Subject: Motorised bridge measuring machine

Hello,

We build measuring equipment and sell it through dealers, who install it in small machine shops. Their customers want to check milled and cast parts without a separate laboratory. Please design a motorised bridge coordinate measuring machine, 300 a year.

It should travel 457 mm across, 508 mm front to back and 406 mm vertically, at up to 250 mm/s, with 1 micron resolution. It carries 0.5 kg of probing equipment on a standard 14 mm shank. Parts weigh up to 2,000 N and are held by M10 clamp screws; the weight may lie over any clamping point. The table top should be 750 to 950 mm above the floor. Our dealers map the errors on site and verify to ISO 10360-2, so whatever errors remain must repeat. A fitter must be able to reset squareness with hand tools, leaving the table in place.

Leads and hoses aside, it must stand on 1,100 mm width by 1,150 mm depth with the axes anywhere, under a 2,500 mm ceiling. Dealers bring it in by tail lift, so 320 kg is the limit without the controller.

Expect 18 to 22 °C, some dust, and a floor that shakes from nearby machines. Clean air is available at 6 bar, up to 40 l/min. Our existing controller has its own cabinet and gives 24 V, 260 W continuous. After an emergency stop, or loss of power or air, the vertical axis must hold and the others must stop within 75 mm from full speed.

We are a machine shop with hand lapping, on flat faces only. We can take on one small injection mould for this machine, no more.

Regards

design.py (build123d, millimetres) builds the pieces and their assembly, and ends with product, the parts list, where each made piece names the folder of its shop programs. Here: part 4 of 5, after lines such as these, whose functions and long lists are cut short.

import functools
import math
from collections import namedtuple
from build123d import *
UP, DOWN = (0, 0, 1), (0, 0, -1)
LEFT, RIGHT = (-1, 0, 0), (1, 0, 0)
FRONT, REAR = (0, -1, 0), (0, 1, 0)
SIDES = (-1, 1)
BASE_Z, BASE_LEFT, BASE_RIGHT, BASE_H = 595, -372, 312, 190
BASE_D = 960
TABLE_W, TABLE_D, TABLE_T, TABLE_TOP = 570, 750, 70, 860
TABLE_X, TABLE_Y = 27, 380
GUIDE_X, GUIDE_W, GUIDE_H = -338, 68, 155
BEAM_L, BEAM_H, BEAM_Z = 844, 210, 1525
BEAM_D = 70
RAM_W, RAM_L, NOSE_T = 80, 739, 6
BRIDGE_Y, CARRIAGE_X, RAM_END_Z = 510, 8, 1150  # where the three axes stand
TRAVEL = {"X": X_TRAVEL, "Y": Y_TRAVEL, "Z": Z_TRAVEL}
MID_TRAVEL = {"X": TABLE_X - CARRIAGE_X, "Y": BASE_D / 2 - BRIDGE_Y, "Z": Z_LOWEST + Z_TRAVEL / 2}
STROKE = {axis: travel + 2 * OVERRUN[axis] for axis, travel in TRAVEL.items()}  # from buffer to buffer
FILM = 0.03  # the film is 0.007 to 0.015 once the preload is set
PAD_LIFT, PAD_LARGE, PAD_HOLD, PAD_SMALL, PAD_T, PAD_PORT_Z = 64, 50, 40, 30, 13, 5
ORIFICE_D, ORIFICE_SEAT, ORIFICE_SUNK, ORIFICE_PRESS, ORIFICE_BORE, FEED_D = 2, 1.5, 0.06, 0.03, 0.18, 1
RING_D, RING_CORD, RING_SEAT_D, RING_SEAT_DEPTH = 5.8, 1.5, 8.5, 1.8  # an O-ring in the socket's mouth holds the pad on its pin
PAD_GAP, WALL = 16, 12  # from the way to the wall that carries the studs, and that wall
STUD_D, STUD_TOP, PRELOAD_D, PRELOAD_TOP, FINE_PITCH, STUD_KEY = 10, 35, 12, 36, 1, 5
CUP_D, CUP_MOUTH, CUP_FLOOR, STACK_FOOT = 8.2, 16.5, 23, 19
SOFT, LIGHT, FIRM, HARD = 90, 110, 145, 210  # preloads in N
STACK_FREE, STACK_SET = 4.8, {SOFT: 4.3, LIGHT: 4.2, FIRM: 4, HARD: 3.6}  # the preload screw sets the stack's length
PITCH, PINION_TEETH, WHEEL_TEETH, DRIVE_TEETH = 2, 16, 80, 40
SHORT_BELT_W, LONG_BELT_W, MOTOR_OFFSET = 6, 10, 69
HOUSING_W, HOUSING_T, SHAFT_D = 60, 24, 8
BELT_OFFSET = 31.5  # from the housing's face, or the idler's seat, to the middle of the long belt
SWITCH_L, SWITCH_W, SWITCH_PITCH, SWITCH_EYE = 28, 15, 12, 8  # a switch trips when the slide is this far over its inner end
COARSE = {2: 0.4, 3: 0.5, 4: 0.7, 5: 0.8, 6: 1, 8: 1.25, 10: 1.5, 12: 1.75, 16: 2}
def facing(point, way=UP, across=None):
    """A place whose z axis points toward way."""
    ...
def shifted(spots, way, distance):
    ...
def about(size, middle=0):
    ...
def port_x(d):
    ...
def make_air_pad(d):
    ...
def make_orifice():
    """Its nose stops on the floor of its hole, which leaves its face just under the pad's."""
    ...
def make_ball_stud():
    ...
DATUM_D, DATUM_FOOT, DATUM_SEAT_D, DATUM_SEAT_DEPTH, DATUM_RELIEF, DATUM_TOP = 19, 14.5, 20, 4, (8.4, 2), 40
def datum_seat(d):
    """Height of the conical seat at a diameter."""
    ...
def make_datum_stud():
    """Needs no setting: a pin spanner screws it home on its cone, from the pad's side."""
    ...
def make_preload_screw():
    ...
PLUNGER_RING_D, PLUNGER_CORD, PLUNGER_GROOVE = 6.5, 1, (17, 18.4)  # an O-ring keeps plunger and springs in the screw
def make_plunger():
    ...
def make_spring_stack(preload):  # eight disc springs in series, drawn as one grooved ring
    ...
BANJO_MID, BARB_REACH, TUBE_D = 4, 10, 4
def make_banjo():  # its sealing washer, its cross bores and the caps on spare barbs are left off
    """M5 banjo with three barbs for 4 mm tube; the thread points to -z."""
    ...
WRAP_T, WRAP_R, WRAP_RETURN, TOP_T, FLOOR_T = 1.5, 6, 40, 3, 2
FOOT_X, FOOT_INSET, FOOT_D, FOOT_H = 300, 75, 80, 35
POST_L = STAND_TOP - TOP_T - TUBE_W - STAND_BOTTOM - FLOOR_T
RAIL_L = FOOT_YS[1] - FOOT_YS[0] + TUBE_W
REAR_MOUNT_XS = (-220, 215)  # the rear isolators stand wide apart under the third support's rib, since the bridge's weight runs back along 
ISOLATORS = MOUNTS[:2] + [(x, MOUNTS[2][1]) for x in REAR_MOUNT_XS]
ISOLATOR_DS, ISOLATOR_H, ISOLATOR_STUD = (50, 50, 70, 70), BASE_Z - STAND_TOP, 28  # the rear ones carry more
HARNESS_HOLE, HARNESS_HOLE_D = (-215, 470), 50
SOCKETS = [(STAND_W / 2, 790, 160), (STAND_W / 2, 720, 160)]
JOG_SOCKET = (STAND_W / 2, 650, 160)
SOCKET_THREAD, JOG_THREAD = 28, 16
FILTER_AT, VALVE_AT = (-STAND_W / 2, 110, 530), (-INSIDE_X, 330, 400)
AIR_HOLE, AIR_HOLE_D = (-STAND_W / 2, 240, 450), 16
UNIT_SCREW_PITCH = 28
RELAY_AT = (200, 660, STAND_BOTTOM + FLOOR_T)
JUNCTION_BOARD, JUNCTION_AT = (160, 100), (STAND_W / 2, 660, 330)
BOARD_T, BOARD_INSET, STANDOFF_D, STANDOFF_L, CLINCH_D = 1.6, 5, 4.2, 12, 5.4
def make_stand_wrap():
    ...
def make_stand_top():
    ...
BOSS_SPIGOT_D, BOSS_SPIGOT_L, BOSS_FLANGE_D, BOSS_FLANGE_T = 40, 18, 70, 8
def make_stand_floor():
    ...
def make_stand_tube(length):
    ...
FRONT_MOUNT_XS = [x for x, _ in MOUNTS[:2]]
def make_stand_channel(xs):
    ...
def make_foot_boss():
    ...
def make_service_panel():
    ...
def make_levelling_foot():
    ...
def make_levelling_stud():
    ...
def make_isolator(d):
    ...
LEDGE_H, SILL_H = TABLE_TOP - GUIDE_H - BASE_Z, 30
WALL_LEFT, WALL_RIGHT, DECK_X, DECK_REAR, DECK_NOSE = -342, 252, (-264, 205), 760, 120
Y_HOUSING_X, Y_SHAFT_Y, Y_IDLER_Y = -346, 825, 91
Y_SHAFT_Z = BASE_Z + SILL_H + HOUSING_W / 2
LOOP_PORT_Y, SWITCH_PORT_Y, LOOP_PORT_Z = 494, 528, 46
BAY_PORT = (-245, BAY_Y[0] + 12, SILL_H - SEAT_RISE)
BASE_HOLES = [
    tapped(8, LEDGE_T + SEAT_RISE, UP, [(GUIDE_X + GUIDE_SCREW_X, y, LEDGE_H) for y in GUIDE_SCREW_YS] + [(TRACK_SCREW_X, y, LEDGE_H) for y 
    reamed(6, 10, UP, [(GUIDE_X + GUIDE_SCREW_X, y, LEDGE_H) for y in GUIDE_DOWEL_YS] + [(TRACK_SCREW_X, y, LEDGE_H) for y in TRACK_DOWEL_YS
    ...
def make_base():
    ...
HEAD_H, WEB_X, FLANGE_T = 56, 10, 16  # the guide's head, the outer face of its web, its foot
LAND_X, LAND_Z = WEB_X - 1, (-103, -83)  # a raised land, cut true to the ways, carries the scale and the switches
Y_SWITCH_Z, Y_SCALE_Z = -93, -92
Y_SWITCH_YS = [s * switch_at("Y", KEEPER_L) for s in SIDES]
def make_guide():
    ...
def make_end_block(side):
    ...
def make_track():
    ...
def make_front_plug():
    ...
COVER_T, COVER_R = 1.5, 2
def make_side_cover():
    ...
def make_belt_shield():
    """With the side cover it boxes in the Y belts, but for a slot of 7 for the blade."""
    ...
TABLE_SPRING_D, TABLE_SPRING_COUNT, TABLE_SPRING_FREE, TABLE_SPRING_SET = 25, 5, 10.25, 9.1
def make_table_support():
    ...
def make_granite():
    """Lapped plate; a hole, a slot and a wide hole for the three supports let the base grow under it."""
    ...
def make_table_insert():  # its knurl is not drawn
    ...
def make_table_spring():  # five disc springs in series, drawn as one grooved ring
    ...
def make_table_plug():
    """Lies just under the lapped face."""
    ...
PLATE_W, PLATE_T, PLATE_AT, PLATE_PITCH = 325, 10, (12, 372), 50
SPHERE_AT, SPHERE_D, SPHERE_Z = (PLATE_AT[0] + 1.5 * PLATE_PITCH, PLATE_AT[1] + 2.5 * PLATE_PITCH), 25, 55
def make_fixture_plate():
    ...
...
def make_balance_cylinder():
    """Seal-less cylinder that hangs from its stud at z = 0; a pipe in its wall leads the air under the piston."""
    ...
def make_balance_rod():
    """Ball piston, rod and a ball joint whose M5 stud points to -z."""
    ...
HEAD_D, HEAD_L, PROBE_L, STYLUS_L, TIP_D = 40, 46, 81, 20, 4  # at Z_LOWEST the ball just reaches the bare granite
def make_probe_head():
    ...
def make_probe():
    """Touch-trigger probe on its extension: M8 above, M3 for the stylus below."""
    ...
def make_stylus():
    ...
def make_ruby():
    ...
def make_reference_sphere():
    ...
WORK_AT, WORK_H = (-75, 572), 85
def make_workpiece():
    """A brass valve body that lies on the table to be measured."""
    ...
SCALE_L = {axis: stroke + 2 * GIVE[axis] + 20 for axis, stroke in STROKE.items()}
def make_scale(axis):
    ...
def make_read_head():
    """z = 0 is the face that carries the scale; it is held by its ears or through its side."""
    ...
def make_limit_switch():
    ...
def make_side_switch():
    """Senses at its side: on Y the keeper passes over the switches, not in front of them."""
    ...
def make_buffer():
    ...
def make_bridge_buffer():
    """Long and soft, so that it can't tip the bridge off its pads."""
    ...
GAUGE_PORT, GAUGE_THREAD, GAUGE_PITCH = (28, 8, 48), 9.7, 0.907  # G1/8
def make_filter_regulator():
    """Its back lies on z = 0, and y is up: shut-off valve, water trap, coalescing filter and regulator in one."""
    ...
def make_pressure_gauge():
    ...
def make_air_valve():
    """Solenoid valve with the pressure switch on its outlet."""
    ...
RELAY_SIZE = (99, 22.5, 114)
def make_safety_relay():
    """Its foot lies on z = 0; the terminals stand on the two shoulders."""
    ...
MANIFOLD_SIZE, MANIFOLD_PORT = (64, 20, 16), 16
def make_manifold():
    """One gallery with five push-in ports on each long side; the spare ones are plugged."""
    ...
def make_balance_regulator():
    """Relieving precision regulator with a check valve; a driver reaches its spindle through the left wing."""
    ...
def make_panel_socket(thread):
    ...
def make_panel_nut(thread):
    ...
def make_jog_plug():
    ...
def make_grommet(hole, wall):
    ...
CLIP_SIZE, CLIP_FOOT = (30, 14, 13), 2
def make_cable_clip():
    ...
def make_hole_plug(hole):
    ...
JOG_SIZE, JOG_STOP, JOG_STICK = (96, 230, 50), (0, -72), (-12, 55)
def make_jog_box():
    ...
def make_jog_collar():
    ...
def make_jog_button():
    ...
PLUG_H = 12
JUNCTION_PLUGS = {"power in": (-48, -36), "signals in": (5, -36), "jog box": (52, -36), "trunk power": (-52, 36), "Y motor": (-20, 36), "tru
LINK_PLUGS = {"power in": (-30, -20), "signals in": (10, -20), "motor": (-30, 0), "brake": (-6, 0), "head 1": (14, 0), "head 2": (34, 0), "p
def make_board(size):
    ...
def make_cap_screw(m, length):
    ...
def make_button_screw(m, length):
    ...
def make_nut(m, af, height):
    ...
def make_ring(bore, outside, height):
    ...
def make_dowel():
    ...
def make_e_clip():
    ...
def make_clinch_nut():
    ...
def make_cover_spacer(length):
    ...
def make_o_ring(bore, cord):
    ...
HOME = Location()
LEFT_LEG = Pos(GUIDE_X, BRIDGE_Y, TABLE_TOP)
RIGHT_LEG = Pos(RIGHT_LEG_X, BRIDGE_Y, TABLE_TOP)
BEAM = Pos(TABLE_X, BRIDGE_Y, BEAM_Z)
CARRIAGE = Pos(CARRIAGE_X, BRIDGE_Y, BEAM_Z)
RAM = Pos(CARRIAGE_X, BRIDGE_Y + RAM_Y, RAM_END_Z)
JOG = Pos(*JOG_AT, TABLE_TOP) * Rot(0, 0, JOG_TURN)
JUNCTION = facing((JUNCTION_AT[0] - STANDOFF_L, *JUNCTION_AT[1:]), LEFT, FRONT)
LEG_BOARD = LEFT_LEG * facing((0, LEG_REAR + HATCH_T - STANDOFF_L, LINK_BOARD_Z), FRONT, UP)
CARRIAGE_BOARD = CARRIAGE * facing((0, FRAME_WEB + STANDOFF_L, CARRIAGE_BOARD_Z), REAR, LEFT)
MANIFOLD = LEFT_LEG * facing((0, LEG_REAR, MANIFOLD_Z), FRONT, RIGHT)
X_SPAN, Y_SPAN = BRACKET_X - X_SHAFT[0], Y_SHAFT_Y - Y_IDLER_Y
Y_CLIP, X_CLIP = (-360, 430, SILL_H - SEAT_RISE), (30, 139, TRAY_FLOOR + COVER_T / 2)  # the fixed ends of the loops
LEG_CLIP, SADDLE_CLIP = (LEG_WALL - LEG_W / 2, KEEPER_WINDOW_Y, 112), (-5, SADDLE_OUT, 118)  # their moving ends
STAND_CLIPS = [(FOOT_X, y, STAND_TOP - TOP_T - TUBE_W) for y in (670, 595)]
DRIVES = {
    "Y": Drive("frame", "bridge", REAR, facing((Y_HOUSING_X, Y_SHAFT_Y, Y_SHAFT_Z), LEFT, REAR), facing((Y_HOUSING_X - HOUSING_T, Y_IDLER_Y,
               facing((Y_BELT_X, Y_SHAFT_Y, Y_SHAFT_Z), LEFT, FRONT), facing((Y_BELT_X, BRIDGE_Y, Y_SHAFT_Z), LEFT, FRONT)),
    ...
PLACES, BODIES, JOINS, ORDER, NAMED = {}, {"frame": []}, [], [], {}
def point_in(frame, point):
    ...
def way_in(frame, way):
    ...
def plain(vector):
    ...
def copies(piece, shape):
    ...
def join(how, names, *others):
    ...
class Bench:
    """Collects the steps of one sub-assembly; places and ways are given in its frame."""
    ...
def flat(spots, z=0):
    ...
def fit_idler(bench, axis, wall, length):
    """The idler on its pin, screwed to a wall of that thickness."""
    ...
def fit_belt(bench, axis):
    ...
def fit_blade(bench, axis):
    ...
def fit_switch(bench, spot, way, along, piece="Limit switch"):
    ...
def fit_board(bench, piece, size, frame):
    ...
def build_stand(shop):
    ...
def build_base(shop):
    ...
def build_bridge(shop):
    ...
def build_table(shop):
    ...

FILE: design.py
def build_tower(shop):
    ram = Bench("ram", RAM)
    tube = ram.put("Ram")[0]
    join("glue", ram.put_on("Z scale", LEFT, [(-RAM_W / 2, Z_SCALE_Y - RAM_Y, BEAM_Z + Z_READER_Z - RAM_END_Z - MID_TRAVEL["Z"])], across=UP), tube)
    nose = Bench("ram", RAM)
    nose.put("Ram nose")
    nose.step([nose.on("carriage", CARRIAGE).copy("Balance cylinder", Pos(0, RAM_Y, TOWER_TOP - WALL)), nose.copy("Balance rod", Pos(0, 0, NOSE_PLUG))], UP, 20)
    ram.mount("ram nose", nose, DOWN, 1100)
    ram.screw("Countersunk", 4, 16, DOWN, flat(RAM_PORTS), -0.1)
    NAMED["Z stop"] = ram.put("Ram head", way=UP, travel=360)[0]
    ram.screw("Countersunk", 4, 20, UP, flat(RAM_PORTS, RAM_TOP + WALL), -0.1)
    fit_blade(ram, "Z")
    shop.mount("ram", ram, UP, 700)
    tower = shop.on("carriage", CARRIAGE)
    frame = Bench("carriage", CARRIAGE)
    sheet = frame.put("Tower frame")[0]
    join("press", frame.put("Standoff", [facing(spot, REAR) for spot in FRAME_POSTS], FRONT, 30), sheet)
    fit_board(frame, "Link board", LINK_BOARD, CARRIAGE_BOARD)
    fit_idler(frame, "Z", FRAME_T, 16)
    for z in Z_SWITCH_ZS:
        fit_switch(frame, (Z_SWITCH_X, FRAME_WEB, z), FRONT, UP)
    join("glue", frame.put_on("Cable clip", RIGHT, [LOOP_CLIP], across=REAR), sheet)
    frame.put_on("Frame grommet", FRONT, [FRAME_PORT])
    tower.mount("tower frame", frame, REAR, 250)
    head = Bench("carriage", CARRIAGE)
    head.put("Tower head")
    NAMED["Z", 1] = head.put_on("Buffer", DOWN, [(*Z_BUFFER, TOWER_TOP - WALL)])[0]
    tower.mount("tower head", head, UP)
    for holes in FRAME_HOLES[:2]:
        tower.screw("Countersunk", 4, 12, holes.way, holes.spots, -0.1)
    tower.put_on("Lock nut M12", UP, [(0, RAM_Y, TOWER_TOP)])
    fit_belt(shop, "Z")


def build_covers(shop):
    tower = shop.on("carriage", CARRIAGE)
    tower.put("Tower cover", way=FRONT, travel=250)
    for side in SIDES:
        tower.screw("Button", 4, 6, (side, 0, 0), [(side * TOWER_W / 2, *p) for p in TOWER_SCREWS])
    tower.put("Tower cap", way=UP)
    tower.screw("Button", 4, 12, UP, CAP_SCREWS, CAP_SEAT, 50)
    for side, piece in zip(SIDES, ("Left wing", "Right wing")):
        tower.put(piece, path=[(side * 100, 0, 0), (0, 0, 300)])
        tower.screw("Button", 4, 8, (side, 0, 0), wing_holes(side)[0].spots)
    tower.put("Hood", way=REAR)
    tower.screw("Button", 4, 8, REAR, HOOD_SPOTS, SPACER_L + COVER_T)
    tower.put("Link block", way=REAR)
    tower.screw("Cap", 5, 50, REAR, LINK_HOLES[0].spots)
    fit_belt(shop, "X")
    fit_blade(shop, "X")
    drive = shop.on("bridge", DRIVES["X"].housing)
    drive.put("Pulley cover", way=UP)
    drive.screw("Button", 4, 8, REAR, PULLEY_COVER_SCREWS, COVER_T)
    tray = Bench("bridge", BEAM)
    sheet = tray.put("Belt tray")[0]
    join("press", tray.put_on("Clinch nut", UP, shifted(GUARD_SCREWS, UP, COVER_T), 15), sheet)
    join("glue", tray.put_on("Cable clip", UP, [X_CLIP], across=REAR), sheet)
    beam = shop.on("bridge", BEAM)
    beam.mount("belt tray", tray, path=[(0, 10, 0), (0, 0, 4), (0, 150, 0)])
    beam.screw("Button", 4, 8, REAR, [(a * BRACKET_X, TRAY_Y, b * 8) for a in SIDES for b in SIDES], COVER_T)
    beam.put("Belt guard", way=RIGHT, travel=900)
    beam.screw("Button", 4, 6, DOWN, GUARD_SCREWS, COVER_T)
    probe = shop.on("ram", RAM)
    probe.put("Probe head", way=DOWN, travel=40)
    probe.screw("Set", 4, 12, REAR, [(0, SHANK_D / 2 - 0.01, SHANK_SCREW_Z)], 12, 40)
    probe.put("Probe", [Pos(0, 0, -HEAD_L)], DOWN, 20)
    tip = Pos(0, 0, -HEAD_L - PROBE_L)
    probe.step([probe.copy("Stylus", tip), probe.copy("Stylus ball", tip)], DOWN, 20)
    shop.put("Workpiece", [Pos(*WORK_AT, TABLE_TOP)], UP, body="work")


def build():
    shop = Bench("frame")
    for stage in (build_stand, build_base, build_bridge, build_table, build_tower, build_covers):
        stage(shop)
    ORDER.extend(shop.steps)


# ================================================================ cables and air lines
def via(body, frame, *points):
    return [(body, point_in(frame, point)) for point in points]


def route(corners, radius):
    """Points and directions along a line of corners, each rounded with the radius."""
    bodies, points = zip(*corners)
    ways = [(b - a).normalized() for a, b in zip(points, points[1:])]
    through = [(bodies[0], points[0], ways[0])]
    for body, point, before, after in zip(bodies[1:], points[1:], ways, ways[1:]):
        back = radius * math.tan(math.radians(before.get_angle(after)) / 2)
        through += [(body, point - before * back, before), (body, point + after * back, after)] if back > 0.5 else [(body, point, after)]
    through.append((bodies[-1], points[-1], ways[-1]))
    return [step for step, last in zip(through, [None, *through]) if not last or (step[1] - last[1]).dot(step[2]) > 0.5]


def cable(d, finish, *runs, radius=None):
    """Runs of corners; from the end of one to the start of the next the cable rolls in a free loop."""
    return {"d": d, "finish": finish, "through": [[body, plain(point), plain(way)] for run in runs for body, point, way in route(run, radius or 3.2 * d)]}


def plug(body, board, spot, rise=30):
    """The top of a plug on a board, and a corner above it."""
    return via(body, board, (*spot, PLUG_H), (*spot, PLUG_H + rise))


def barb(seat, toward=None):
    """The tip of the banjo's barb that points most nearly toward a place (its end barb if none), and its direction."""
    middle = Vector(seat.at) + Vector(seat.port) * (port_x(seat.d) + BANJO_MID) + Vector(seat.way) * (PAD_PORT_Z + FILM)
    way = Vector(seat.way).cross(Vector(seat.port))
    way = Vector(seat.port) if toward is None else way * math.copysign(1, way.dot(Vector(toward) - middle))
    return middle + way * BARB_REACH, way


def air(body, frame, *points):
    return cable(TUBE_D, "blue plastic", via(body, frame, *points), radius=3 * TUBE_D)


def air_chain(body, frame, seats):
    """Tubes from pad to pad, round the corners of the way."""
    tubes = []
    for a, b in zip(seats, seats[1:]):
        (start, out), (end, back) = barb(a, Vector(b.at) + Vector(b.way) * PAD_PORT_Z), barb(b, Vector(a.at) + Vector(a.way) * PAD_PORT_Z)
        along = out.cross(back)
        corner = [] if a.way == b.way else [start + out * (end - start).dot(out) + along * (end - start).dot(along) / 2 + (out + back) * 2]
        tubes.append(air(body, frame, start, *corner, end))
    return tubes


def pad_tubes():
    tubes, ports = [], [(k * MANIFOLD_PITCH, LEG_REAR - MANIFOLD_SIZE[2] / 2, MANIFOLD_Z - MANIFOLD_PORT) for k in (0, 1)]
    for k, side in enumerate(SIDES):
        tubes += air_chain("bridge", LEFT_LEG, [INNER_SEATS[k], LIFT_SEATS[k], OUTER_SEATS[k], HOLD_SEATS[k]])
        end = barb(LIFT_SEATS[k])[0]
        tubes.append(air("bridge", LEFT_LEG, ports[k], (*ports[k][:2], 160), (ports[k][0], 20 + side * 30, 70), (0, 20 + side * 30, end.Z), end))
    lift, hold = barb(RIGHT_LIFT, (0, 0, 0))[0], barb(RIGHT_HOLD, (0, 0, 0))[0]
    tubes.append(air("bridge", RIGHT_LEG, lift, (WEB_FACE - 5, lift.Y, lift.Z), (WEB_FACE - 5, hold.Y, hold.Z), hold))
    tubes += air_chain("carriage", CARRIAGE, [X_FRONT_SEATS[0], X_TOP_SEATS[0], X_REAR_SEATS[0]])
    tubes += air_chain("carriage", CARRIAGE, [*X_FRONT_SEATS[1:], X_TOP_SEATS[1], *X_REAR_SEATS[:0:-1]])
    tubes += air_chain("carriage", CARRIAGE, [Z_SIDE_SEATS[0], *Z_REAR_SEATS[:2], Z_SIDE_SEATS[1], *Z_FRONT_SEATS[1::-1]])
    tubes += air_chain("carriage", CARRIAGE, [Z_SIDE_SEATS[2], Z_REAR_SEATS[2], Z_SIDE_SEATS[3], Z_FRONT_SEATS[2]])
    tubes += [air("carriage", CARRIAGE, *[barb(seat)[0] for seat in pair]) for pair in (X_TOP_SEATS, Z_SIDE_SEATS[::2])]
    start, end = barb(X_REAR_SEATS[1], (0, 0, -BEAM_H))[0], barb(X_BOTTOM_SEAT)[0]
    tubes.append(air("carriage", CARRIAGE, start, (start.X, start.Y + 3, end.Z - 3), (start.X, 0, end.Z), end))
    start, end = barb(X_FRONT_SEATS[2])[0], barb(Z_REAR_SEATS[1])[0]
    tubes.append(air("carriage", CARRIAGE, start, (end.X, start.Y, start.Z), (end.X, start.Y, Z_AIR_PORT[2]), (end.X, end.Y, Z_AIR_PORT[2]), end))
    start, (x, _, z), (knob_x, _, knob_z) = barb(X_FRONT_SEATS[0], (0, 0, -BEAM_H))[0], REGULATOR_PORT, REGULATOR_AT
    tubes.append(air("carriage", CARRIAGE, start, (x, start.Y, z + 20), (x, start.Y, z), (x, -78, z), (knob_x, -78, 30), (knob_x, -78, knob_z - 15)))
    tubes.append(air("carriage", CARRIAGE, (knob_x + 15, -78, knob_z), (-84, -78, knob_z), (-84, -128, 35), (-51, -140, 35), (-51, -169, 70), (-51, -169, 225), (*HEAD_PORT[:2], 280),
                     (*HEAD_PORT[:2], TOWER_TOP + 27), (0, RAM_Y, TOWER_TOP + 27), (0, RAM_Y, TOWER_TOP + 14)))
    return tubes


def stand_cables():
    def board(name, rise=45):
        return plug("frame", JUNCTION, JUNCTION_PLUGS[name], rise)

    def stand(*points):
        return via("frame", HOME, *points)

    def clipped(k, dy):
        x, y, z = STAND_CLIPS[k]
        return stand((x + 50, y + dy, z - CLIP_SIZE[2] / 2), (x - 25, y + dy, z - CLIP_SIZE[2] / 2))

    def riser(dx, dy, top):
        return stand((HARNESS_HOLE[0] + dx, HARNESS_HOLE[1] + dy, 440 + dy), (HARNESS_HOLE[0] + dx, HARNESS_HOLE[1] + dy, top))

    cables = []
    for (x, y, z), name, d in zip([*SOCKETS, JOG_SOCKET], ("power in", "signals in", "jog box"), (10, 9, 6)):
        cables.append(cable(d, "grey plastic", stand((x - 20, y, z), (x - 71, y, z)) + board(name, 47)[::-1]))
    x, y, z = RELAY_AT
    cables.append(cable(8, "grey plastic", board("safety relay", 140) + stand((x, y + 35, z + 190), (x, y + 35, z + RELAY_SIZE[2] - 25))))
    port_z = BASE_Z + LOOP_PORT_Z
    (bay_x, bay_y, _), (isolator_x, isolator_y) = BAY_PORT, ISOLATORS[2]
    under_base = riser(14, 8, 575) + stand((isolator_x + 55, isolator_y, 575), (bay_x, bay_y, 575))
    cables.append(cable(5, "black rubber", board("Y motor") + clipped(0, 0) + under_base + stand((bay_x, bay_y, Y_SHAFT_Z - 5), (bay_x - 17, Y_SHAFT_Y + MOTOR_OFFSET - 8, Y_SHAFT_Z + 5))))
    lead_x, lead_z = GUIDE_X + WEB_X - CLIP_SIZE[2] / 2, BASE_Z + LEDGE_H + 5
    for k, y in enumerate(Y_SWITCH_YS):
        y, x, port_y = y + BASE_D / 2, WALL_LEFT - 7, SWITCH_PORT_Y + 4 * k - 2
        switch = (GUIDE_X + LAND_X - 12, y, TABLE_TOP + Y_SWITCH_Z - SWITCH_W / 2)
        on_ledge = stand((x, port_y, lead_z), (lead_x, port_y + 30 * SIDES[k], lead_z), (lead_x, y, lead_z), switch)
        cables.append(cable(3, "black rubber", board("Y limits", 30 + 5 * k) + clipped(1, 5 + 4 * k) + riser(4 + 4 * k, 16, port_z) + stand((-300, port_y, port_z), (x, port_y, port_z)) + on_ledge))
    x, y, z = VALVE_AT
    cables.append(cable(4, "black rubber", board("valve", 30) + clipped(1, -2) + stand((x + 15, y - 17, z + 85), (x + 15, y - 17, z + 55))))
    cables.append(cable(4, "black rubber", board("pressure") + clipped(1, -8) + stand((x + 15, y + 18, z + 80), (x + 15, y + 18, z + 60))))
    outlet = FILTER_AT[0] - 36, FILTER_AT[1] + 44, FILTER_AT[2]
    cables.append(cable(8, "black plastic", stand(outlet, (outlet[0], outlet[1] + 40, outlet[2]), (outlet[0], *AIR_HOLE[1:]), (x + 45, *AIR_HOLE[1:]), (x + 45, y - 120, z), (x + 15, y - 80, z), (x + 15, y - 45, z))))
    gland = via("frame", JOG, (0, -JOG_SIZE[1] / 2 - 16, 26), (0, -JOG_SIZE[1] / 2 - 70, 20))
    x, y, z = JOG_SOCKET
    hanging = [(320, 190, 868), (345, 60, 790), (372, -30, 640), (386, -74, 540), (372, -85, 300), (335, -85, 40), (230, -60, 4), (60, -50, 4), (10, -110, 4), (80, -165, 4), (160, -120, 4), (130, -40, 4),
               (420, -70, 4), (500, 60, 4), (480, 300, 4), (520, y - 40, 4), (x + 110, y, z), (x + 48, y, z)]
    cables.append(cable(7, "#e8622c plastic", gland + stand(*hanging), radius=40))

    # The Y loop: power, signals and air roll between the sill and the left keeper.
    sources = [board("trunk power") + clipped(0, 8), board("trunk signals") + clipped(0, -8), stand((VALVE_AT[0] + 15, VALVE_AT[1] + 45, VALVE_AT[2]), (VALVE_AT[0] + 15, VALVE_AT[1] + 110, VALVE_AT[2]))]
    ends = [plug("bridge", LEG_BOARD, LINK_PLUGS["power in"], 45), plug("bridge", LEG_BOARD, LINK_PLUGS["signals in"], 58), via("bridge", MANIFOLD, (-2 * MANIFOLD_PITCH, -MANIFOLD_PORT, 8), (-2 * MANIFOLD_PITCH, -50, 8))]
    for k, (d, finish) in enumerate([(7, "black rubber"), (7, "grey plastic"), (6, "blue plastic")]):
        y, x, rise_y = LOOP_PORT_Y - 8 * (k - 1), Y_CLIP[0] + 9 * (k - 1), KEEPER_WINDOW_Y + 12 * (k - 1)
        lying, held = BASE_Z + Y_CLIP[2] + CLIP_SIZE[2] / 2, (LEG_CLIP[0] + CLIP_SIZE[2] / 2, LEG_CLIP[1] + 9 * (k - 1))
        fixed = sources[k] + riser(-10, y - LOOP_PORT_Y, port_z) + stand((-300, y, port_z), (-378 + 8 * k, y, port_z), (x, Y_CLIP[1] + 16, lying), (x, Y_CLIP[1] - 8, lying))
        moving = via("bridge", LEFT_LEG, (x - GUIDE_X, -10, -135), (LOOP_X, rise_y, -135), (LOOP_X, rise_y, 40), *[(*held, LEG_CLIP[2] + dz) for dz in (-16, 20)]) + ends[k][::-1]
        cables.append(cable(d, finish, fixed, moving))
    return cables


def bridge_cables():
    def board(name, rise=30):
        return plug("bridge", LEG_BOARD, LINK_PLUGS[name], rise)

    def leg(*points):
        return via("bridge", LEFT_LEG, *points)

    def beam(*points):
        return via("bridge", BEAM, *points)

    def manifold(k):
        return via("bridge", MANIFOLD, (k * MANIFOLD_PITCH, MANIFOLD_PORT, 8), (k * MANIFOLD_PITCH, MANIFOLD_PORT + 14, 8), (k * MANIFOLD_PITCH, MANIFOLD_PORT + 30, 75))

    motor_x, motor_z = X_SHAFT_ON_LEG[0], X_SHAFT_ON_LEG[1] - MOTOR_OFFSET
    cables = [
        cable(5, "black rubber", board("motor", 50) + leg((motor_x, 36, motor_z - 70), (motor_x, 36, motor_z - 18))),
        cable(4, "black rubber", board("head 1", 75) + leg((LOOP_X, 12 - KEEPER_WINDOW_Y, 70), (LOOP_X, 8 - KEEPER_WINDOW_Y, 10), (LOOP_X, -KEEPER_WINDOW_Y, -60), (LOOP_X, -KEEPER_WINDOW_Y, -120), (-3, -8, -120), (-3, -8, Y_SCALE_Z - READER_W / 2))),
    ]
    for side, y in zip(SIDES, (-2, 2)):
        x, end = side * BRACKET_X, X_SWITCH_XS[side > 0] + side * SWITCH_L / 2
        inside = beam((-BEAM_PORT_X - 1, y, -140), (-BEAM_PORT_X - 1, y, -80), (-407, 14 + y, -30), (-407, 14 + y, 30), (x, 12, X_LEAD_Z), (x, BEAM_D / 2 + 8, X_LEAD_Z),
                      (end + side * 14, BEAM_D / 2 + 8, X_SWITCH_Z + 4), (end, BEAM_D / 2 + 8, X_SWITCH_Z))
        cables.append(cable(3, "black rubber", board("limits", 80) + inside))
    end, (_, port_y, port_z) = barb(RIGHT_LIFT)[0], RIGHT_AIR_PORT
    across = beam((2 - BEAM_PORT_X, 0, -200), (2 - BEAM_PORT_X, 0, -85), (BEAM_PORT_X, 0, -85), (BEAM_PORT_X, 0, -160))
    down = via("bridge", RIGHT_LEG, (0, port_y, 0), (0, port_y, port_z), (WEB_FACE - 14, port_y, port_z), (WEB_FACE - 18, end.Y + 18, end.Z), (end.X, end.Y + 18, end.Z), end)
    cables.append(cable(TUBE_D, "blue plastic", manifold(-1) + across + down))

    # The X loop rolls in the tray behind the beam.
    sources = [board("power out", 30), board("signals out", 42), manifold(2)]
    feed = barb(X_REAR_SEATS[2])[0]
    ends = [via("carriage", CARRIAGE, (x, 70, SUPPLY_PORT[2]), (x, 70, 200)) + plug("carriage", CARRIAGE_BOARD, LINK_PLUGS[name], 45)[::-1] for x, name in ((-10, "signals in"), (0, "power in"))][::-1]
    ends.append(via("carriage", CARRIAGE, (SUPPLY_PORT[0], feed.Y, SUPPLY_PORT[2]), feed - Vector(20, 0, 0), feed))
    for k, (d, finish, x, dx, dz) in enumerate([(7, "black rubber", 0, 5, -3), (7, "grey plastic", -10, -3, 5), (TUBE_D, "blue plastic", SUPPLY_PORT[0], -4, -6)]):
        y, lying = X_CLIP[1] + x * -0.9, X_CLIP[2] + CLIP_SIZE[2] / 2
        port_x, port_z = LEG_PORT[0] + dx, LEG_PORT[2] + dz
        fixed = sources[k] + leg((port_x, 66, port_z), (port_x, y, port_z)) + beam((port_x + GUIDE_X - TABLE_X, y, lying), (X_CLIP[0] + 8, y, lying))
        cables.append(cable(d, finish, fixed, via("carriage", CARRIAGE, (40, y, SUPPLY_PORT[2]), (x, y, SUPPLY_PORT[2])) + ends[k]))
    return cables


def carriage_cables():
    def board(name, rise=25):
        return plug("carriage", CARRIAGE_BOARD, LINK_PLUGS[name], rise)

    def carriage(*points):
        return via("carriage", CARRIAGE, *points)

    def through_web(dx, dz):
        x, _, z = FRAME_PORT
        return carriage((x + dx, 18, z + dz), (x + dx, FRAME_WEB - 11, z + dz))

    motor_x, web = Z_SHAFT_X + MOTOR_OFFSET, FRAME_WEB - 11
    cables = [
        cable(5, "black rubber", board("motor", 70) + carriage((motor_x, 62, Z_SHAFT_Z + 18))),
        cable(3, "red plastic", board("brake", 16) + carriage((Z_SHAFT_X, 8, 215), (Z_SHAFT_X, 8, Z_SHAFT_Z + BRAKE_D / 2))),
        cable(4, "black rubber", board("head 1", 60) + carriage((-34, 70, 200), (-34, 70, 10), (-18, SADDLE_OUT + 3, X_SCALE_Z + READER_W / 2))),
        cable(4, "black rubber", board("head 2") + through_web(-4, -3) + carriage((-60, web, 290), (-58, Z_SCALE_Y, 260), (-48, Z_SCALE_Y, 225), (-48, Z_SCALE_Y, Z_READER_Z + READER_L / 2))),
    ]
    for z, side in zip(Z_SWITCH_ZS, SIDES):
        end = z - side * SWITCH_L / 2
        cables.append(cable(3, "black rubber", board("limits") + through_web(4, 2 * side) + carriage((Z_SWITCH_X, web + 3, FRAME_PORT[2] + 10 * side), (Z_SWITCH_X, web + 3, end))))
    x, y, z = LOOP_CLIP[0] + CLIP_SIZE[2] / 2, *LOOP_CLIP[1:]
    fixed = board("probe") + through_web(-3, 4) + carriage((x + 3, web, 330), (x + 3, web, z + 30), (x, y, z + 30), (x, y, z - 10))
    top = RAM_TOP + WALL + 12
    moving = via("ram", RAM, (*RAM_HEAD_PORT, RAM_TOP - 5), (*RAM_HEAD_PORT, top), (-17, 0, top), (-17, 0, RAM_TOP - 40), (-20, 22, 560), (24, 22, 120), (*NOSE_PORT, 50), (*NOSE_PORT, -14))
    return cables + [cable(3, "black rubber", fixed, moving)]


# ================================================================ product
ALUMINIUM, CASTING, SHEET_ALUMINIUM = "aluminium 6061-T6", "aluminium A356", "aluminium 5052-H32"
STEEL, SHEET_STEEL, STAINLESS = "mild steel S235", "steel DC01", "stainless steel 303"
BLACK, SILVER, BLUE_GREY, HARD_COAT = "#22231f paint", "#dcdfdc paint", "#525c64 paint", "#2e2e2c anodised"
BEAM_COAT, WING_GREY = "#3a2529 anodised", "#737d84 plastic"


def thread(male, d, start, end, pitch=None):
    return {"male": male, "d": d, "pitch": pitch or COARSE[d], "from": plain(start), "to": plain(end)}


def threads_of(chart, *sizes):
    return [thread(False, h.d, spot, shifted([spot], h.way, -h.depth)[0], h.pitch) for h in chart if h.kind == "tap" and h.d in sizes for spot in h.spots]


def made(material, finish, **more):
    return {"material": material, "finish": finish, **more}


def bought(name, material, finish, grams, *threads, **more):
    return {"bought": name, "material": material, "finish": finish, "grams": grams, **({"threads": list(threads)} if threads else {}), **more}


def pulley_entry(teeth, belt, bore, hub, screw, grams):
    return bought(f"toothed pulley, 2 mm pitch, {teeth} teeth, {belt} mm belt, bore {bore}, one set screw", "aluminium 6061", "aluminium", grams, thread(False, screw, (bore / 2, 0, HUB_L / 2), (hub / 2, 0, HUB_L / 2)))


def belt_entry(width, length):
    return bought(f"timing belt round-tooth 2 mm, {width} wide, endless, {length:.0f} long", "rubber", "black rubber", round(width * length / 800, 1), flexible=True)


def spacer_entry(length, grams):
    threads = thread(True, 4, (0, 0, 0), (0, 0, -SPACER_THREAD)), thread(False, 4, (0, 0, length), (0, 0, length - SPACER_THREAD))
    return bought(f"hexagon spacer M4 x {length}, stud {SPACER_THREAD}, tapped {SPACER_THREAD}", "brass", "nickel", grams, *threads)

def piece_list():
    back = [thread(False, 4, (s * UNIT_SCREW_PITCH / 2, 0, 0), (s * UNIT_SCREW_PITCH / 2, 0, 8)) for s in SIDES]
    studs = [thread(True, 10, (0, 0, z), (0, 0, z + s * ISOLATOR_STUD)) for z, s in zip((0, ISOLATOR_H), SIDES)]
    motor, brake = "DC servo motor 24 V 60 W, 0.19 N m, 3000 rpm, with tachogenerator", "spring-applied brake 1 N m, 24 V 9 W, bore 8 with flat, flange"
    foot, jog, cylinder = "machine foot M16 x 100, pad 80 x 27, 800 kg", "jog box with joystick, speed override, start button and two-pole emergency stop", "low-friction air cylinder 16 x 440 with ball joint"
    stylus = "stylus M3 x 20 with 4 mm ruby ball"
    pieces = {
        "Stand floor": made(SHEET_STEEL, BLACK),
        "Stand wrap": made(SHEET_STEEL, BLACK),
        "Stand top": made(STEEL, BLACK),
        "Stand post": made(STEEL, BLACK),
        "Stand rail": made(STEEL, BLACK),
        "Front channel": made(STEEL, BLACK),
        "Rear channel": made(STEEL, BLACK),
        "Foot boss": made(STEEL, BLACK, threads=[thread(False, 16, (0, 0, -BOSS_FLANGE_T), (0, 0, BOSS_SPIGOT_L))]),
        "Service panel": made(SHEET_STEEL, BLACK),
        "Base": made(CASTING, BLUE_GREY, threads=threads_of(BASE_HOLES, 12)),
        "Guide": made(ALUMINIUM, HARD_COAT),
        "Track": made(ALUMINIUM, HARD_COAT),
        "Front end block": made(ALUMINIUM, "#1f1f1d anodised"),
        "Rear end block": made(ALUMINIUM, "#1f1f1d anodised"),
        "Front plug": made("acetal (POM)", "#1f1f1d plastic"),
        "Side cover": made(SHEET_ALUMINIUM, BLUE_GREY),
        "Belt shield": made(SHEET_ALUMINIUM, BLACK),
        "Table support": made(STAINLESS, "stainless steel", threads=[thread(True, 12, (0, 0, -3), (0, 0, -18))]),
        "Table insert": made(STAINLESS, "stainless steel"),
        "Fixture plate": made(ALUMINIUM, "#44463f anodised"),
        "Air pad 64": made(ALUMINIUM, HARD_COAT),
        "Air pad 50": made(ALUMINIUM, HARD_COAT),
        "Air pad 40": made(ALUMINIUM, HARD_COAT),
        "Air pad 30": made(ALUMINIUM, HARD_COAT),
        "Ball stud": made(STAINLESS, "stainless steel", threads=[thread(True, STUD_D, (0, 0, PAD_GAP), (0, 0, STUD_TOP), FINE_PITCH)]),
        "Datum stud": made(STAINLESS, "stainless steel", threads=[thread(True, STUD_D, (0, 0, datum_seat(STUD_D + 1) + DATUM_RELIEF[1]), (0, 0, DATUM_TOP), FINE_PITCH)]),
        "Preload screw": made(STAINLESS, "stainless steel", threads=[thread(True, PRELOAD_D, (0, 0, CUP_MOUTH), (0, 0, PRELOAD_TOP), FINE_PITCH)]),
        "Plunger": made(STAINLESS, "stainless steel"),
        "Drive housing": made(ALUMINIUM, "aluminium"),
        "X drive shaft": made(STAINLESS, "stainless steel"),
        "Y drive shaft": made(STAINLESS, "stainless steel"),
        "Z drive shaft": made(STAINLESS, "stainless steel"),
        "Bearing spacer": made(ALUMINIUM, "aluminium"),
        "Idler": made(ALUMINIUM, "aluminium"),
        "Idler pin": made(STAINLESS, "stainless steel"),
        "Idler block": made(ALUMINIUM, "aluminium"),
        "Belt clamp": made(ALUMINIUM, "aluminium"),
        "Link blade": made("stainless spring steel 301", "stainless steel"),
        "Ram blade": made("stainless spring steel 301", "stainless steel"),
        "Left leg": made(CASTING, SILVER, threads=threads_of(LEFT_LEG_HOLES, STUD_D, PRELOAD_D)),
        "Foot plate": made(SHEET_ALUMINIUM, BLACK),
        "Left keeper": made(ALUMINIUM, HARD_COAT, threads=threads_of(Y_KEEPER_HOLES, STUD_D, PRELOAD_D)),
        "Hatch": made(SHEET_ALUMINIUM, SILVER),
        "Right leg": made(CASTING, SILVER, threads=threads_of(RIGHT_LEG_HOLES, STUD_D, PRELOAD_D)),
        "Right keeper": made(ALUMINIUM, SILVER, threads=threads_of(RIGHT_KEEPER_HOLES, STUD_D, PRELOAD_D)),
        "Beam": made(ALUMINIUM, BEAM_COAT),
        "Beam cap": made(SHEET_ALUMINIUM, "#3a2529 paint"),
        "Beam bracket": made(ALUMINIUM, "aluminium"),
        "Idler bracket": made(ALUMINIUM, "aluminium"),
        "Belt tray": made(SHEET_ALUMINIUM, BLUE_GREY),
        "Belt guard": made(SHEET_ALUMINIUM, BLUE_GREY),
        "Pulley cover": made(SHEET_ALUMINIUM, BLUE_GREY),
        "Saddle": made(ALUMINIUM, "aluminium", threads=threads_of(SADDLE_HOLES, STUD_D, PRELOAD_D)),
        "Saddle keeper": made(ALUMINIUM, HARD_COAT, threads=threads_of(X_KEEPER_HOLES, STUD_D, PRELOAD_D)),
        "Ram sleeve": made(ALUMINIUM, "aluminium", threads=threads_of(SLEEVE_HOLES, STUD_D, PRELOAD_D)),
        "Link block": made(ALUMINIUM, "aluminium"),
        "Tower frame": made(SHEET_ALUMINIUM, "aluminium"),
        "Tower head": made(ALUMINIUM, "aluminium"),
        "Tower cover": made(SHEET_ALUMINIUM, SILVER),
        "Tower cap": made("ABS", "#dcdfdc plastic"),
        "Left wing": made("ABS", WING_GREY),
        "Right wing": made("ABS", WING_GREY),
        "Hood": made(SHEET_ALUMINIUM, "#737d84 paint"),
        "Ram": made(ALUMINIUM, "#1d1718 anodised"),
        "Ram nose": made(ALUMINIUM, "#1d1718 anodised"),
        "Ram head": made(ALUMINIUM, "aluminium"),
        "Junction board": made("FR4", "green"),
        "Link board": made("FR4", "green"),
        "Levelling foot": bought(foot, "pa6", "black plastic", 110),
        "Levelling stud": bought(foot, "steel", "black steel", 190, thread(True, 16, (0, 0, FOOT_H), (0, 0, FOOT_H + 100))),
        "Isolator 50": bought("rubber buffer mount 50 x 45 M10, 60 Shore A, two studs 28 mm, 2000 N", "steel", "black rubber", 190, *studs),
        "Isolator 70": bought("rubber buffer mount 70 x 45 M10, two studs 28 mm, 3200 N", "steel", "black rubber", 380, *studs),
        "Granite": bought("granite surface plate 570 x 750 x 70, grade 00, drilled", "granite", "#3f4136 paint", 89000),
        "Table spring": bought(f"stack of {TABLE_SPRING_COUNT} disc springs DIN 2093 A 25 x 12.2 x 1.5, {TABLE_SPRING_FREE} free, 1700 N at {TABLE_SPRING_SET}", "spring steel", "black steel", 22),
        "Table plug": bought("flush blanking plug for a 30 mm hole", "rubber", "#3f4136 plastic", 3),
        "Safety relay": bought("safety relay 24 V 2 W, two channels, cross-fault detection, monitored start, force-guided contacts 6 A, screw-on foot", "pa6", "yellow plastic", 190, *back),
        "Filter regulator": bought("air service unit G1/4, 10 bar, 0.01 micron filter and regulator", "zinc", "black paint", 520, *back, thread(False, GAUGE_THREAD, GAUGE_PORT, shifted([GAUGE_PORT], LEFT, 8)[0], GAUGE_PITCH)),
        "Pressure gauge": bought("air gauge 46 mm, 0 to 10 bar, G1/8 at the back", "steel", "chrome", 60, thread(True, GAUGE_THREAD, (0, 0, 0), (0, 0, -7), GAUGE_PITCH)),
        "Air valve": bought("solenoid valve 3/2 G1/8, 24 V 2 W, with pressure switch 4.5 bar", "aluminium", "aluminium", 210, *back),
        "Manifold": bought("push-in manifold, 10 ports for 4 and 6 mm tube", "pbt", "black plastic", 35),
        "Balance regulator": bought("precision air regulator 0 to 4 bar, relieving, with check valve", "aluminium", "black paint", 90),
        "Balance cylinder": bought(cylinder, "stainless steel", "stainless steel", 330, thread(True, 12, (0, 0, 0), (0, 0, 26), FINE_PITCH)),
        "Balance rod": bought(cylinder, "stainless steel", "stainless steel", 130, thread(True, 5, (0, 0, 0), (0, 0, -ROD_STUD))),
        "Banjo": bought("banjo fitting M5, three barbs for 4 mm tube", "brass", "nickel", 4, thread(True, 5, (0, 0, 0), (0, 0, -4.5))),
        "Orifice": bought(f"sapphire orifice {ORIFICE_BORE} in a brass insert {ORIFICE_D} x 2.2", "brass", "brass", 0.04),
        **{f"Spring stack {n}": bought(f"stack of 8 disc springs DIN 2093 A 8 x 4.2 x 0.4, {STACK_FREE} free, {n} N at {length}", "spring steel", "black steel", 1) for n, length in STACK_SET.items()},
        "Servo motor": bought(motor, "steel", "black paint", 680, *[thread(False, 4, (x - MOTOR_OFFSET, y, 0), (x - MOTOR_OFFSET, y, -7)) for x, y in MOTOR_SCREWS]),
        "Servo motor shaft": bought(motor, "steel", "steel", 18),
        "Brake": bought(brake, "steel", "zinc steel", 300),
        "Brake rotor": bought(brake, "steel", "black steel", 25),
        "Motor pulley": pulley_entry(*MOTOR_PULLEY, 4),
        "Reduction pulley": pulley_entry(*REDUCTION_PULLEY, 52),
        "Drive pulley": pulley_entry(*DRIVE_PULLEY, 19),
        "Reduction belt": belt_entry(SHORT_BELT_W, 240),
        **{f"{axis} belt": belt_entry(LONG_BELT_W, 2 * span + DRIVE_TEETH * PITCH) for axis, span in zip("XYZ", (X_SPAN, Y_SPAN, Z_SPAN))},
        "Belt jaw": bought("clamp plate for 2 mm timing belt, 10 wide, tapped M3", "aluminium", "aluminium", 12, *[thread(False, 3, (x, JAW_Y[1], z), (x, JAW_Y[0], z)) for x, _, z in CLAMP_SCREWS]),
        **{f"{axis} scale": bought(f"steel tape scale, 20 micron pitch, with a reference mark, {length} long, self-adhesive", "steel", "gold", round(length / 32)) for axis, length in SCALE_L.items()},
        "Read head": bought("optical read head, 1 micron, with reference pulse, 5 V 0.1 A", "aluminium", "black paint", 45),
        "Limit switch": bought("inductive proximity switch, 5 mm on all metals, normally closed, 5 to 24 V, M8 plug", "pbt", "#d9a400 plastic", 15),
        "Side limit switch": bought("inductive proximity switch, sensing at its side, 5 mm on all metals, normally closed, 5 to 24 V, M8 plug", "pbt", "#d9a400 plastic", 15),
        "Buffer": bought("rubber stop buffer 12 x 20, stud M4", "rubber", "black rubber", 5, thread(True, 4, (0, 0, 0), (0, 0, -9))),
        "Bridge buffer": bought("cellular polyurethane buffer 16 x 45, 85 N and 1.5 J at 30 mm", "foam", "black rubber", 3),
        "Probe head": bought("fixed probe head, 14 mm shank, M8 socket", "aluminium", "black paint", 150, thread(False, 8, (0, 0, -HEAD_L), (0, 0, 8 - HEAD_L))),
        "Probe": bought(f"touch-trigger probe on extension, {PROBE_L} long together, M8, for M3 styli", "stainless steel", "stainless steel", 85, thread(True, 8, (0, 0, 0), (0, 0, 6)), thread(False, 3, (0, 0, -PROBE_L), (0, 0, 5 - PROBE_L))),
        "Stylus": bought(stylus, "stainless steel", "stainless steel", 1.2, thread(True, 3, (0, 0, 0), (0, 0, 4))),
        "Stylus ball": bought(stylus, "ruby", "#c0143c plastic", 0.1),
        "Reference sphere": bought("reference sphere 25 mm on a stem, M8", "steel", "chrome", 130, thread(True, 8, (0, 0, 0), (0, 0, -9))),
        "Workpiece": bought("brass part to be measured", "brass", "brass", 2100, prop=True),
        "Jog box": bought(jog, "ABS", "#202a30 plastic", 600),
        "Jog box collar": bought(jog, "ABS", "yellow plastic", 15),
        "Jog box stop button": bought(jog, "ABS", "red plastic", 25),
        "Jog plug": bought("circular plug, 12 poles, keyed", "zinc", "nickel", 20),
        "Controller socket": bought("circular panel socket M28, keyed, 37 poles 7.5 A", "zinc", "nickel", 55, thread(True, SOCKET_THREAD, (0, 0, 0), (0, 0, -20), 1)),
        "Controller socket nut": bought("panel nut M28 x 1", "brass", "nickel", 10, thread(False, SOCKET_THREAD, (0, 0, 0), (0, 0, 4), 1)),
        "Jog socket": bought("circular panel socket M16, keyed, 12 poles", "zinc", "nickel", 15, thread(True, JOG_THREAD, (0, 0, 0), (0, 0, -20), 1)),
        "Jog socket nut": bought("panel nut M16 x 1", "brass", "nickel", 5, thread(False, JOG_THREAD, (0, 0, 0), (0, 0, 4), 1)),
        "Small grommet": bought("rubber grommet for a 16 mm hole", "rubber", "black rubber", 1),
        "Frame grommet": bought("rubber grommet for a 24 mm hole", "rubber", "black rubber", 2),
        "Large grommet": bought("rubber grommet for a 50 mm hole", "rubber", "black rubber", 6),
        "Beam plug": bought("blanking plug for a 14 mm hole", "rubber", "#3a2529 plastic", 0.4),
        "Leg plug": bought("blanking plug for a 30 mm hole", "rubber", "#dcdfdc plastic", 1.5),
        "Cable clip": bought("flat cable clip 26 mm, self-adhesive", "pa6", "black plastic", 2),
        "Cover spacer": spacer_entry(SPACER_L, 5),
        "Wing spacer": spacer_entry(WING_SPACER_L, 12),
        "Pad ring": {"bought": f"ORING {RING_D}x{RING_CORD}"},
        "Plunger ring": {"bought": f"ORING {PLUNGER_RING_D}x{PLUNGER_CORD}"},
        **{f"Bearing {size} {ring} ring": {"bought": f"BEARING {size}"} for size in (608, 688) for ring in ("inner", "outer")},
        "Foot nut": {"bought": "ISO4032 M16", "finish": "black steel"},
        "Nut M10": {"bought": "ISO4032 M10"},
        "Nut M4": {"bought": "ISO4032 M4"},
        "Lock nut M10": {"bought": "ISO4035 M10x1"},
        "Lock nut M12": {"bought": "ISO4035 M12x1"},
        "Washer M6": {"bought": "ISO7089 M6"},
        "Washer M8": {"bought": "ISO7089 M8"},
        "Dowel": {"bought": "ISO2338 6x20"},
        "E-clip": {"bought": "DIN6799 6"},
        "Clinch nut": {"bought": "CLINCH M4"},
        "Standoff": {"bought": f"STANDOFF M3x{STANDOFF_L}"},
    }
    standards = {"Cap": "ISO4762", "Button": "ISO7380", "Countersunk": "ISO10642", "Set": "ISO4026"}
    pieces.update({name: {"bought": f"{standards[name.split()[0]]} {name.split()[-1]}", "finish": "black steel"} for name in PLACES if " screw M" in name})
    return {name: entry if "bought" in entry else {"folder": name.lower().replace(" ", "_"), **entry} for name, entry in pieces.items()}


def mechanism():
    """Joints, stops, couples and drives of the three axes."""
    joints, stops, couples, drives = [], [], [], []
    for (axis, drive), slide in zip(DRIVES.items(), (LEFT_LEG, CARRIAGE, CARRIAGE * Pos(0, RAM_Y, 0))):
        named, spin, span = NAMED[axis], way_in(drive.housing, UP), list(about(STROKE[axis], MID_TRAVEL[axis]))
        joints.append({"name": axis, "type": "slide", "on": drive.on, "moves": drive.moves, "at": plain(slide.position), "axis": drive.way, "range": span})
        for part, centre in (("shaft", point_in(drive.housing, (0, 0, HOUSING_T / 2))), ("motor", point_in(drive.housing, (MOTOR_OFFSET, 0, 0))), ("idler", point_in(drive.idler, (0, 0, BELT_OFFSET)))):
            joints.append({"name": f"{axis} {part}", "type": "hinge", "on": drive.on, "moves": f"{axis} {part}", "at": plain(centre), "axis": plain(spin)})
        stops += [{"joint": axis, "at": end, "between": [NAMED[f"{axis} stop"], NAMED[axis, side]]} for end, side in zip(span, SIDES)]
        hand = spin.cross(way_in(drive.clamp, REAR)).dot(Vector(drive.way))
        couples += [
            {"follows": f"{axis} shaft", "drive": axis, "ratio": round(hand) * 360 / (DRIVE_TEETH * PITCH), "between": [named["pulley"], NAMED[f"{axis} clamp"]], "belt": named["long belt"]},
            {"follows": f"{axis} idler", "drive": f"{axis} shaft", "between": [NAMED[f"{axis} idler"], named["pulley"]], "belt": named["long belt"]},
            {"follows": f"{axis} motor", "drive": f"{axis} shaft", "between": [named["pinion"], named["wheel"]], "belt": named["short belt"]},
        ]
        # 0.19 N m x 5 x 0.9 over a radius of 12.7 is 67 N. On X and Z the amplifier allows twice the current for a second;
        # on Y its limit is 70 N, since the belt pulls 730 below the bridge's centre of mass.
        # The controller ramps at 0.5 m/s2, which takes 27 N for the 54 kg on Y.
        # The cylinder carries the ram's 48 N at 2.7 bar. Without air the Z pads land on the ram and add 250 N of friction to the brake.
        drives.append({"joint": axis, "by": named["motor"], "rated": 67, "peak": 70 if axis == "Y" else 130, "speed": 250, "brake": axis == "Z"})
    joints.append({"name": "work", "type": "slide", "on": "frame", "moves": "work", "at": [*WORK_AT, TABLE_TOP], "axis": UP, "range": [0, 20], "loose": True})
    return {"joints": joints, "stops": stops, "couples": couples, "drives": drives}


def show():
    tip = point_in(RAM, (0, 0, TIP_D / 2 - HEAD_L - PROBE_L - STYLUS_L))

    def go(x, y, z, seconds):
        return {"move": {"X": round(x - tip.X, 1), "Y": round(y - tip.Y, 1), "Z": round(z - tip.Z, 1)}, "seconds": seconds}

    touch, safe = TIP_D / 2 + 0.2, tip.Z + 20
    (left, right), (front, _), (_, top) = [about(TRAVEL[axis], at + MID_TRAVEL[axis]) for axis, at in zip("XYZ", tip)]
    sphere_top, bore_z = TABLE_TOP + PLATE_T + SPHERE_Z + SPHERE_D / 2, TABLE_TOP + WORK_H - 8
    return [
        go(*SPHERE_AT, safe, 0.7), go(*SPHERE_AT, sphere_top + touch, 0.5), go(*SPHERE_AT, safe, 0.4),
        go(*WORK_AT, safe, 0.8), go(*WORK_AT, bore_z, 0.5), go(WORK_AT[0] - 12 + touch, WORK_AT[1], bore_z, 0.3), go(WORK_AT[0] + 12 - touch, WORK_AT[1], bore_z, 0.3), go(*WORK_AT, safe, 0.4),
        go(left, front, top, 2), go(right, front + 40, TABLE_TOP + touch, 1.8), go(*tip, 1.2),
    ]


if __name__ == "__main__":
    build()
    assembly = Compound(children=[
        *copies("Stand floor", make_stand_floor()),  # Stand floor
        *copies("Stand wrap", make_stand_wrap()),  # Stand wrap
        *copies("Stand top", make_stand_top()),  # Stand top
        *copies("Stand post", make_stand_tube(POST_L)),  # Stand post
        *copies("Stand rail", make_stand_tube(RAIL_L)),  # Stand rail
        *copies("Front channel", make_stand_channel(FRONT_MOUNT_XS)),  # Front channel
        *copies("Rear channel", make_stand_channel(REAR_MOUNT_XS)),  # Rear channel
        *copies("Foot boss", make_foot_boss()),  # Foot boss
        *copies("Service panel", make_service_panel()),  # Service panel
        *copies("Base", make_base()),  # Base
        *copies("Guide", make_guide()),  # Guide
        *copies("Track", make_track()),  # Track
        *copies("Front end block", make_end_block(-1)),  # Front end block
        *copies("Rear end block", make_end_block(1)),  # Rear end block
        *copies("Front plug", make_front_plug()),  # Front plug
        *copies("Side cover", make_side_cover()),  # Side cover
        *copies("Belt shield", make_belt_shield()),  # Belt shield
        *copies("Table support", make_table_support()),  # Table support
        *copies("Table insert", make_table_insert()),  # Table insert
        *copies("Fixture plate", make_fixture_plate()),  # Fixture plate
        *copies("Air pad 64", make_air_pad(PAD_LIFT)),  # Air pad 64
        *copies("Air pad 50", make_air_pad(PAD_LARGE)),  # Air pad 50
        *copies("Air pad 40", make_air_pad(PAD_HOLD)),  # Air pad 40
        *copies("Air pad 30", make_air_pad(PAD_SMALL)),  # Air pad 30
        *copies("Ball stud", make_ball_stud()),  # Ball stud
        *copies("Datum stud", make_datum_stud()),  # Datum stud
        *copies("Preload screw", make_preload_screw()),  # Preload screw
        *copies("Plunger", make_plunger()),  # Plunger
        *copies("Drive housing", make_drive_housing()),  # Drive housing
        *copies("X drive shaft", make_drive_shaft("X")),  # X drive shaft
        *copies("Y drive shaft", make_drive_shaft("Y")),  # Y drive shaft
        *copies("Z drive shaft", make_drive_shaft("Z")),  # Z drive shaft
        *copies("Bearing spacer", make_bearing_spacer()),  # Bearing spacer
        *copies("Idler", make_idler()),  # Idler
        *copies("Idler pin", make_idler_pin()),  # Idler pin
        *copies("Idler block", make_idler_block()),  # Idler block
        *copies("Belt clamp", make_belt_clamp()),  # Belt clamp
        *copies("Link blade", make_link_blade()),  # Link blade
        *copies("Ram blade", make_ram_blade()),  # Ram blade
        *copies("Left leg", make_left_leg()),  # Left leg
        *copies("Foot plate", make_foot_plate()),  # Foot plate
        *copies("Left keeper", make_left_keeper()),  # Left keeper
        *copies("Hatch", make_hatch()),  # Hatch
        *copies("Right leg", make_right_leg()),  # Right leg
        *copies("Right keeper", make_right_keeper()),  # Right keeper
        *copies("Beam", make_beam()),  # Beam
        *copies("Beam cap", make_beam_cap()),  # Beam cap
        *copies("Beam bracket", make_beam_bracket(-1)),  # Beam bracket
        *copies("Idler bracket", make_beam_bracket(1)),  # Idler bracket
        *copies("Belt tray", make_belt_tray()),  # Belt tray
        *copies("Belt guard", make_belt_guard()),  # Belt guard
        *copies("Pulley cover", make_pulley_cover()),  # Pulley cover
        *copies("Saddle", make_saddle()),  # Saddle
        *copies("Saddle keeper", make_saddle_keeper()),  # Saddle keeper
        *copies("Ram sleeve", make_ram_sleeve()),  # Ram sleeve
        *copies("Link block", make_link_block()),  # Link block
        *copies("Tower frame", make_tower_frame()),  # Tower frame
        *copies("Tower head", make_tower_head()),  # Tower head
        *copies("Tower cover", make_tower_cover()),  # Tower cover
        *copies("Tower cap", make_tower_cap()),  # Tower cap
        *copies("Left wing", make_wing(-1)),  # Left wing
        *copies("Right wing", make_wing(1)),  # Right wing
        *copies("Hood", make_hood()),  # Hood
        *copies("Ram", make_ram()),  # Ram
        *copies("Ram nose", make_ram_nose()),  # Ram nose
        *copies("Ram head", make_ram_head()),  # Ram head
        *copies("Junction board", make_board(JUNCTION_BOARD)),  # Junction board
        *copies("Link board", make_board(LINK_BOARD)),  # Link board
        *copies("Levelling foot", make_levelling_foot()),  # Levelling foot
        *copies("Levelling stud", make_levelling_stud()),  # Levelling stud
        *copies("Isolator 50", make_isolator(ISOLATOR_DS[0])),  # Isolator 50
        *copies("Isolator 70", make_isolator(ISOLATOR_DS[2])),  # Isolator 70
        *copies("Granite", make_granite()),  # Granite
        *copies("Table spring", make_table_spring()),  # Table spring
        *copies("Table plug", make_table_plug()),  # Table plug
        *copies("Safety relay", make_safety_relay()),  # Safety relay
        *copies("Filter regulator", make_filter_regulator()),  # Filter regulator
        *copies("Pressure gauge", make_pressure_gauge()),  # Pressure gauge
        *copies("Air valve", make_air_valve()),  # Air valve
        *copies("Manifold", make_manifold()),  # Manifold
        *copies("Balance regulator", make_balance_regulator()),  # Balance regulator
        *copies("Balance cylinder", make_balance_cylinder()),  # Balance cylinder
        *copies("Balance rod", make_balance_rod()),  # Balance rod
        *copies("Banjo", make_banjo()),  # Banjo
        *copies("Orifice", make_orifice()),  # Orifice
        *copies("Spring stack 90", make_spring_stack(SOFT)),  # Spring stack 90
        *copies("Spring stack 110", make_spring_stack(LIGHT)),  # Spring stack 110
        *copies("Spring stack 145", make_spring_stack(FIRM)),  # Spring stack 145
        *copies("Spring stack 210", make_spring_stack(HARD)),  # Spring stack 210
        *copies("Servo motor", make_motor()),  # Servo motor
        *copies("Servo motor shaft", make_motor_shaft()),  # Servo motor shaft
        *copies("Brake", make_brake()),  # Brake
        *copies("Brake rotor", make_brake_rotor()),  # Brake rotor
        *copies("Motor pulley", make_pulley(*MOTOR_PULLEY)),  # Motor pulley
        *copies("Reduction pulley", make_pulley(*REDUCTION_PULLEY)),  # Reduction pulley
        *copies("Drive pulley", make_pulley(*DRIVE_PULLEY)),  # Drive pulley
        *copies("Reduction belt", make_belt(WHEEL_TEETH, PINION_TEETH, MOTOR_OFFSET, SHORT_BELT_W)),  # Reduction belt
        *copies("X belt", make_belt(DRIVE_TEETH, DRIVE_TEETH, X_SPAN, LONG_BELT_W)),  # X belt
        *copies("Y belt", make_belt(DRIVE_TEETH, DRIVE_TEETH, Y_SPAN, LONG_BELT_W)),  # Y belt
        *copies("Z belt", make_belt(DRIVE_TEETH, DRIVE_TEETH, Z_SPAN, LONG_BELT_W)),  # Z belt
        *copies("Belt jaw", make_belt_jaw()),  # Belt jaw
        *copies("X scale", make_scale("X")),  # X scale
        *copies("Y scale", make_scale("Y")),  # Y scale
        *copies("Z scale", make_scale("Z")),  # Z scale
        *copies("Read head", make_read_head()),  # Read head
        *copies("Limit switch", make_limit_switch()),  # Limit switch
        *copies("Side limit switch", make_side_switch()),  # Side limit switch
        *copies("Buffer", make_buffer()),  # Buffer
        *copies("Bridge buffer", make_bridge_buffer()),  # Bridge buffer
        *copies("Probe head", make_probe_head()),  # Probe head
        *copies("Probe", make_probe()),  # Probe
        *copies("Stylus", make_stylus()),  # Stylus
        *copies("Stylus ball", make_ruby()),  # Stylus ball
        *copies("Reference sphere", make_reference_sphere()),  # Reference sphere
        *copies("Workpiece", make_workpiece()),  # Workpiece
        *copies("Jog box", make_jog_box()),  # Jog box
        *copies("Jog box collar", make_jog_collar()),  # Jog box collar
        *copies("Jog box stop button", make_jog_button()),  # Jog box stop button
        *copies("Jog plug", make_jog_plug()),  # Jog plug
        *copies("Controller socket", make_panel_socket(SOCKET_THREAD)),  # Controller socket
        *copies("Controller socket nut", make_panel_nut(SOCKET_THREAD)),  # Controller socket nut
        *copies("Jog socket", make_panel_socket(JOG_THREAD)),  # Jog socket
        *copies("Jog socket nut", make_panel_nut(JOG_THREAD)),  # Jog socket nut
        *copies("Small grommet", make_grommet(AIR_HOLE_D, WRAP_T)),  # Small grommet
        *copies("Frame grommet", make_grommet(FRAME_PORT_D, FRAME_T)),  # Frame grommet
        *copies("Large grommet", make_grommet(HARNESS_HOLE_D, TOP_T)),  # Large grommet
        *copies("Beam plug", make_hole_plug(ACCESS_D)),  # Beam plug
        *copies("Leg plug", make_hole_plug(CORE_PRINT_D)),  # Leg plug
        *copies("Cable clip", make_cable_clip()),  # Cable clip
        *copies("Cover spacer", make_cover_spacer(SPACER_L)),  # Cover spacer
        *copies("Wing spacer", make_cover_spacer(WING_SPACER_L)),  # Wing spacer
        *copies("Pad ring", make_o_ring(RING_D, RING_CORD)),  # Pad ring
        *copies("Plunger ring", make_o_ring(PLUNGER_RING_D, PLUNGER_CORD)),  # Plunger ring
        *copies("Bearing 608 inner ring", make_ring(SHAFT_D, 12.5, BEARING_W)),  # Bearing 608 inner ring
        *copies("Bearing 608 outer ring", make_ring(13, BEARING_D, BEARING_W)),  # Bearing 608 outer ring
        *copies("Bearing 688 inner ring", make_ring(SHAFT_D, 10.6, IDLER_BEARING_W)),  # Bearing 688 inner ring
        *copies("Bearing 688 outer ring", make_ring(11, IDLER_BORE, IDLER_BEARING_W)),  # Bearing 688 outer ring
        *copies("Foot nut", make_nut(16, 24, 14.8)),  # Foot nut
        *copies("Nut M10", make_nut(10, 16, 8.4)),  # Nut M10
        *copies("Nut M4", make_nut(4, 7, 3.2)),  # Nut M4
        *copies("Lock nut M10", make_nut(STUD_D, 16, 5)),  # Lock nut M10
        *copies("Lock nut M12", make_nut(PRELOAD_D, 18, 6)),  # Lock nut M12
        *copies("Washer M6", make_ring(6.4, 12, 1.6)),  # Washer M6
        *copies("Washer M8", make_ring(8.4, 16, 1.6)),  # Washer M8
        *copies("Dowel", make_dowel()),  # Dowel
        *copies("E-clip", make_e_clip()),  # E-clip
        *copies("Clinch nut", make_clinch_nut()),  # Clinch nut
        *copies("Standoff", make_ring(3, STANDOFF_D, STANDOFF_L)),  # Standoff
        *copies("Button screw M3x6", make_button_screw(3, 6)),  # Button screw M3x6
        *copies("Button screw M3x8", make_button_screw(3, 8)),  # Button screw M3x8
        *copies("Button screw M3x20", make_button_screw(3, 20)),  # Button screw M3x20
        *copies("Button screw M4x6", make_button_screw(4, 6)),  # Button screw M4x6
        *copies("Button screw M4x8", make_button_screw(4, 8)),  # Button screw M4x8
        *copies("Button screw M4x10", make_button_screw(4, 10)),  # Button screw M4x10
        *copies("Button screw M4x12", make_button_screw(4, 12)),  # Button screw M4x12
        *copies("Button screw M4x16", make_button_screw(4, 16)),  # Button screw M4x16
        *copies("Button screw M4x25", make_button_screw(4, 25)),  # Button screw M4x25
        *copies("Button screw M5x30", make_button_screw(5, 30)),  # Button screw M5x30
        *copies("Button screw M6x16", make_button_screw(6, 16)),  # Button screw M6x16
        *copies("Button screw M6x25", make_button_screw(6, 25)),  # Button screw M6x25
        *copies("Cap screw M3x10", make_cap_screw(3, 10)),  # Cap screw M3x10
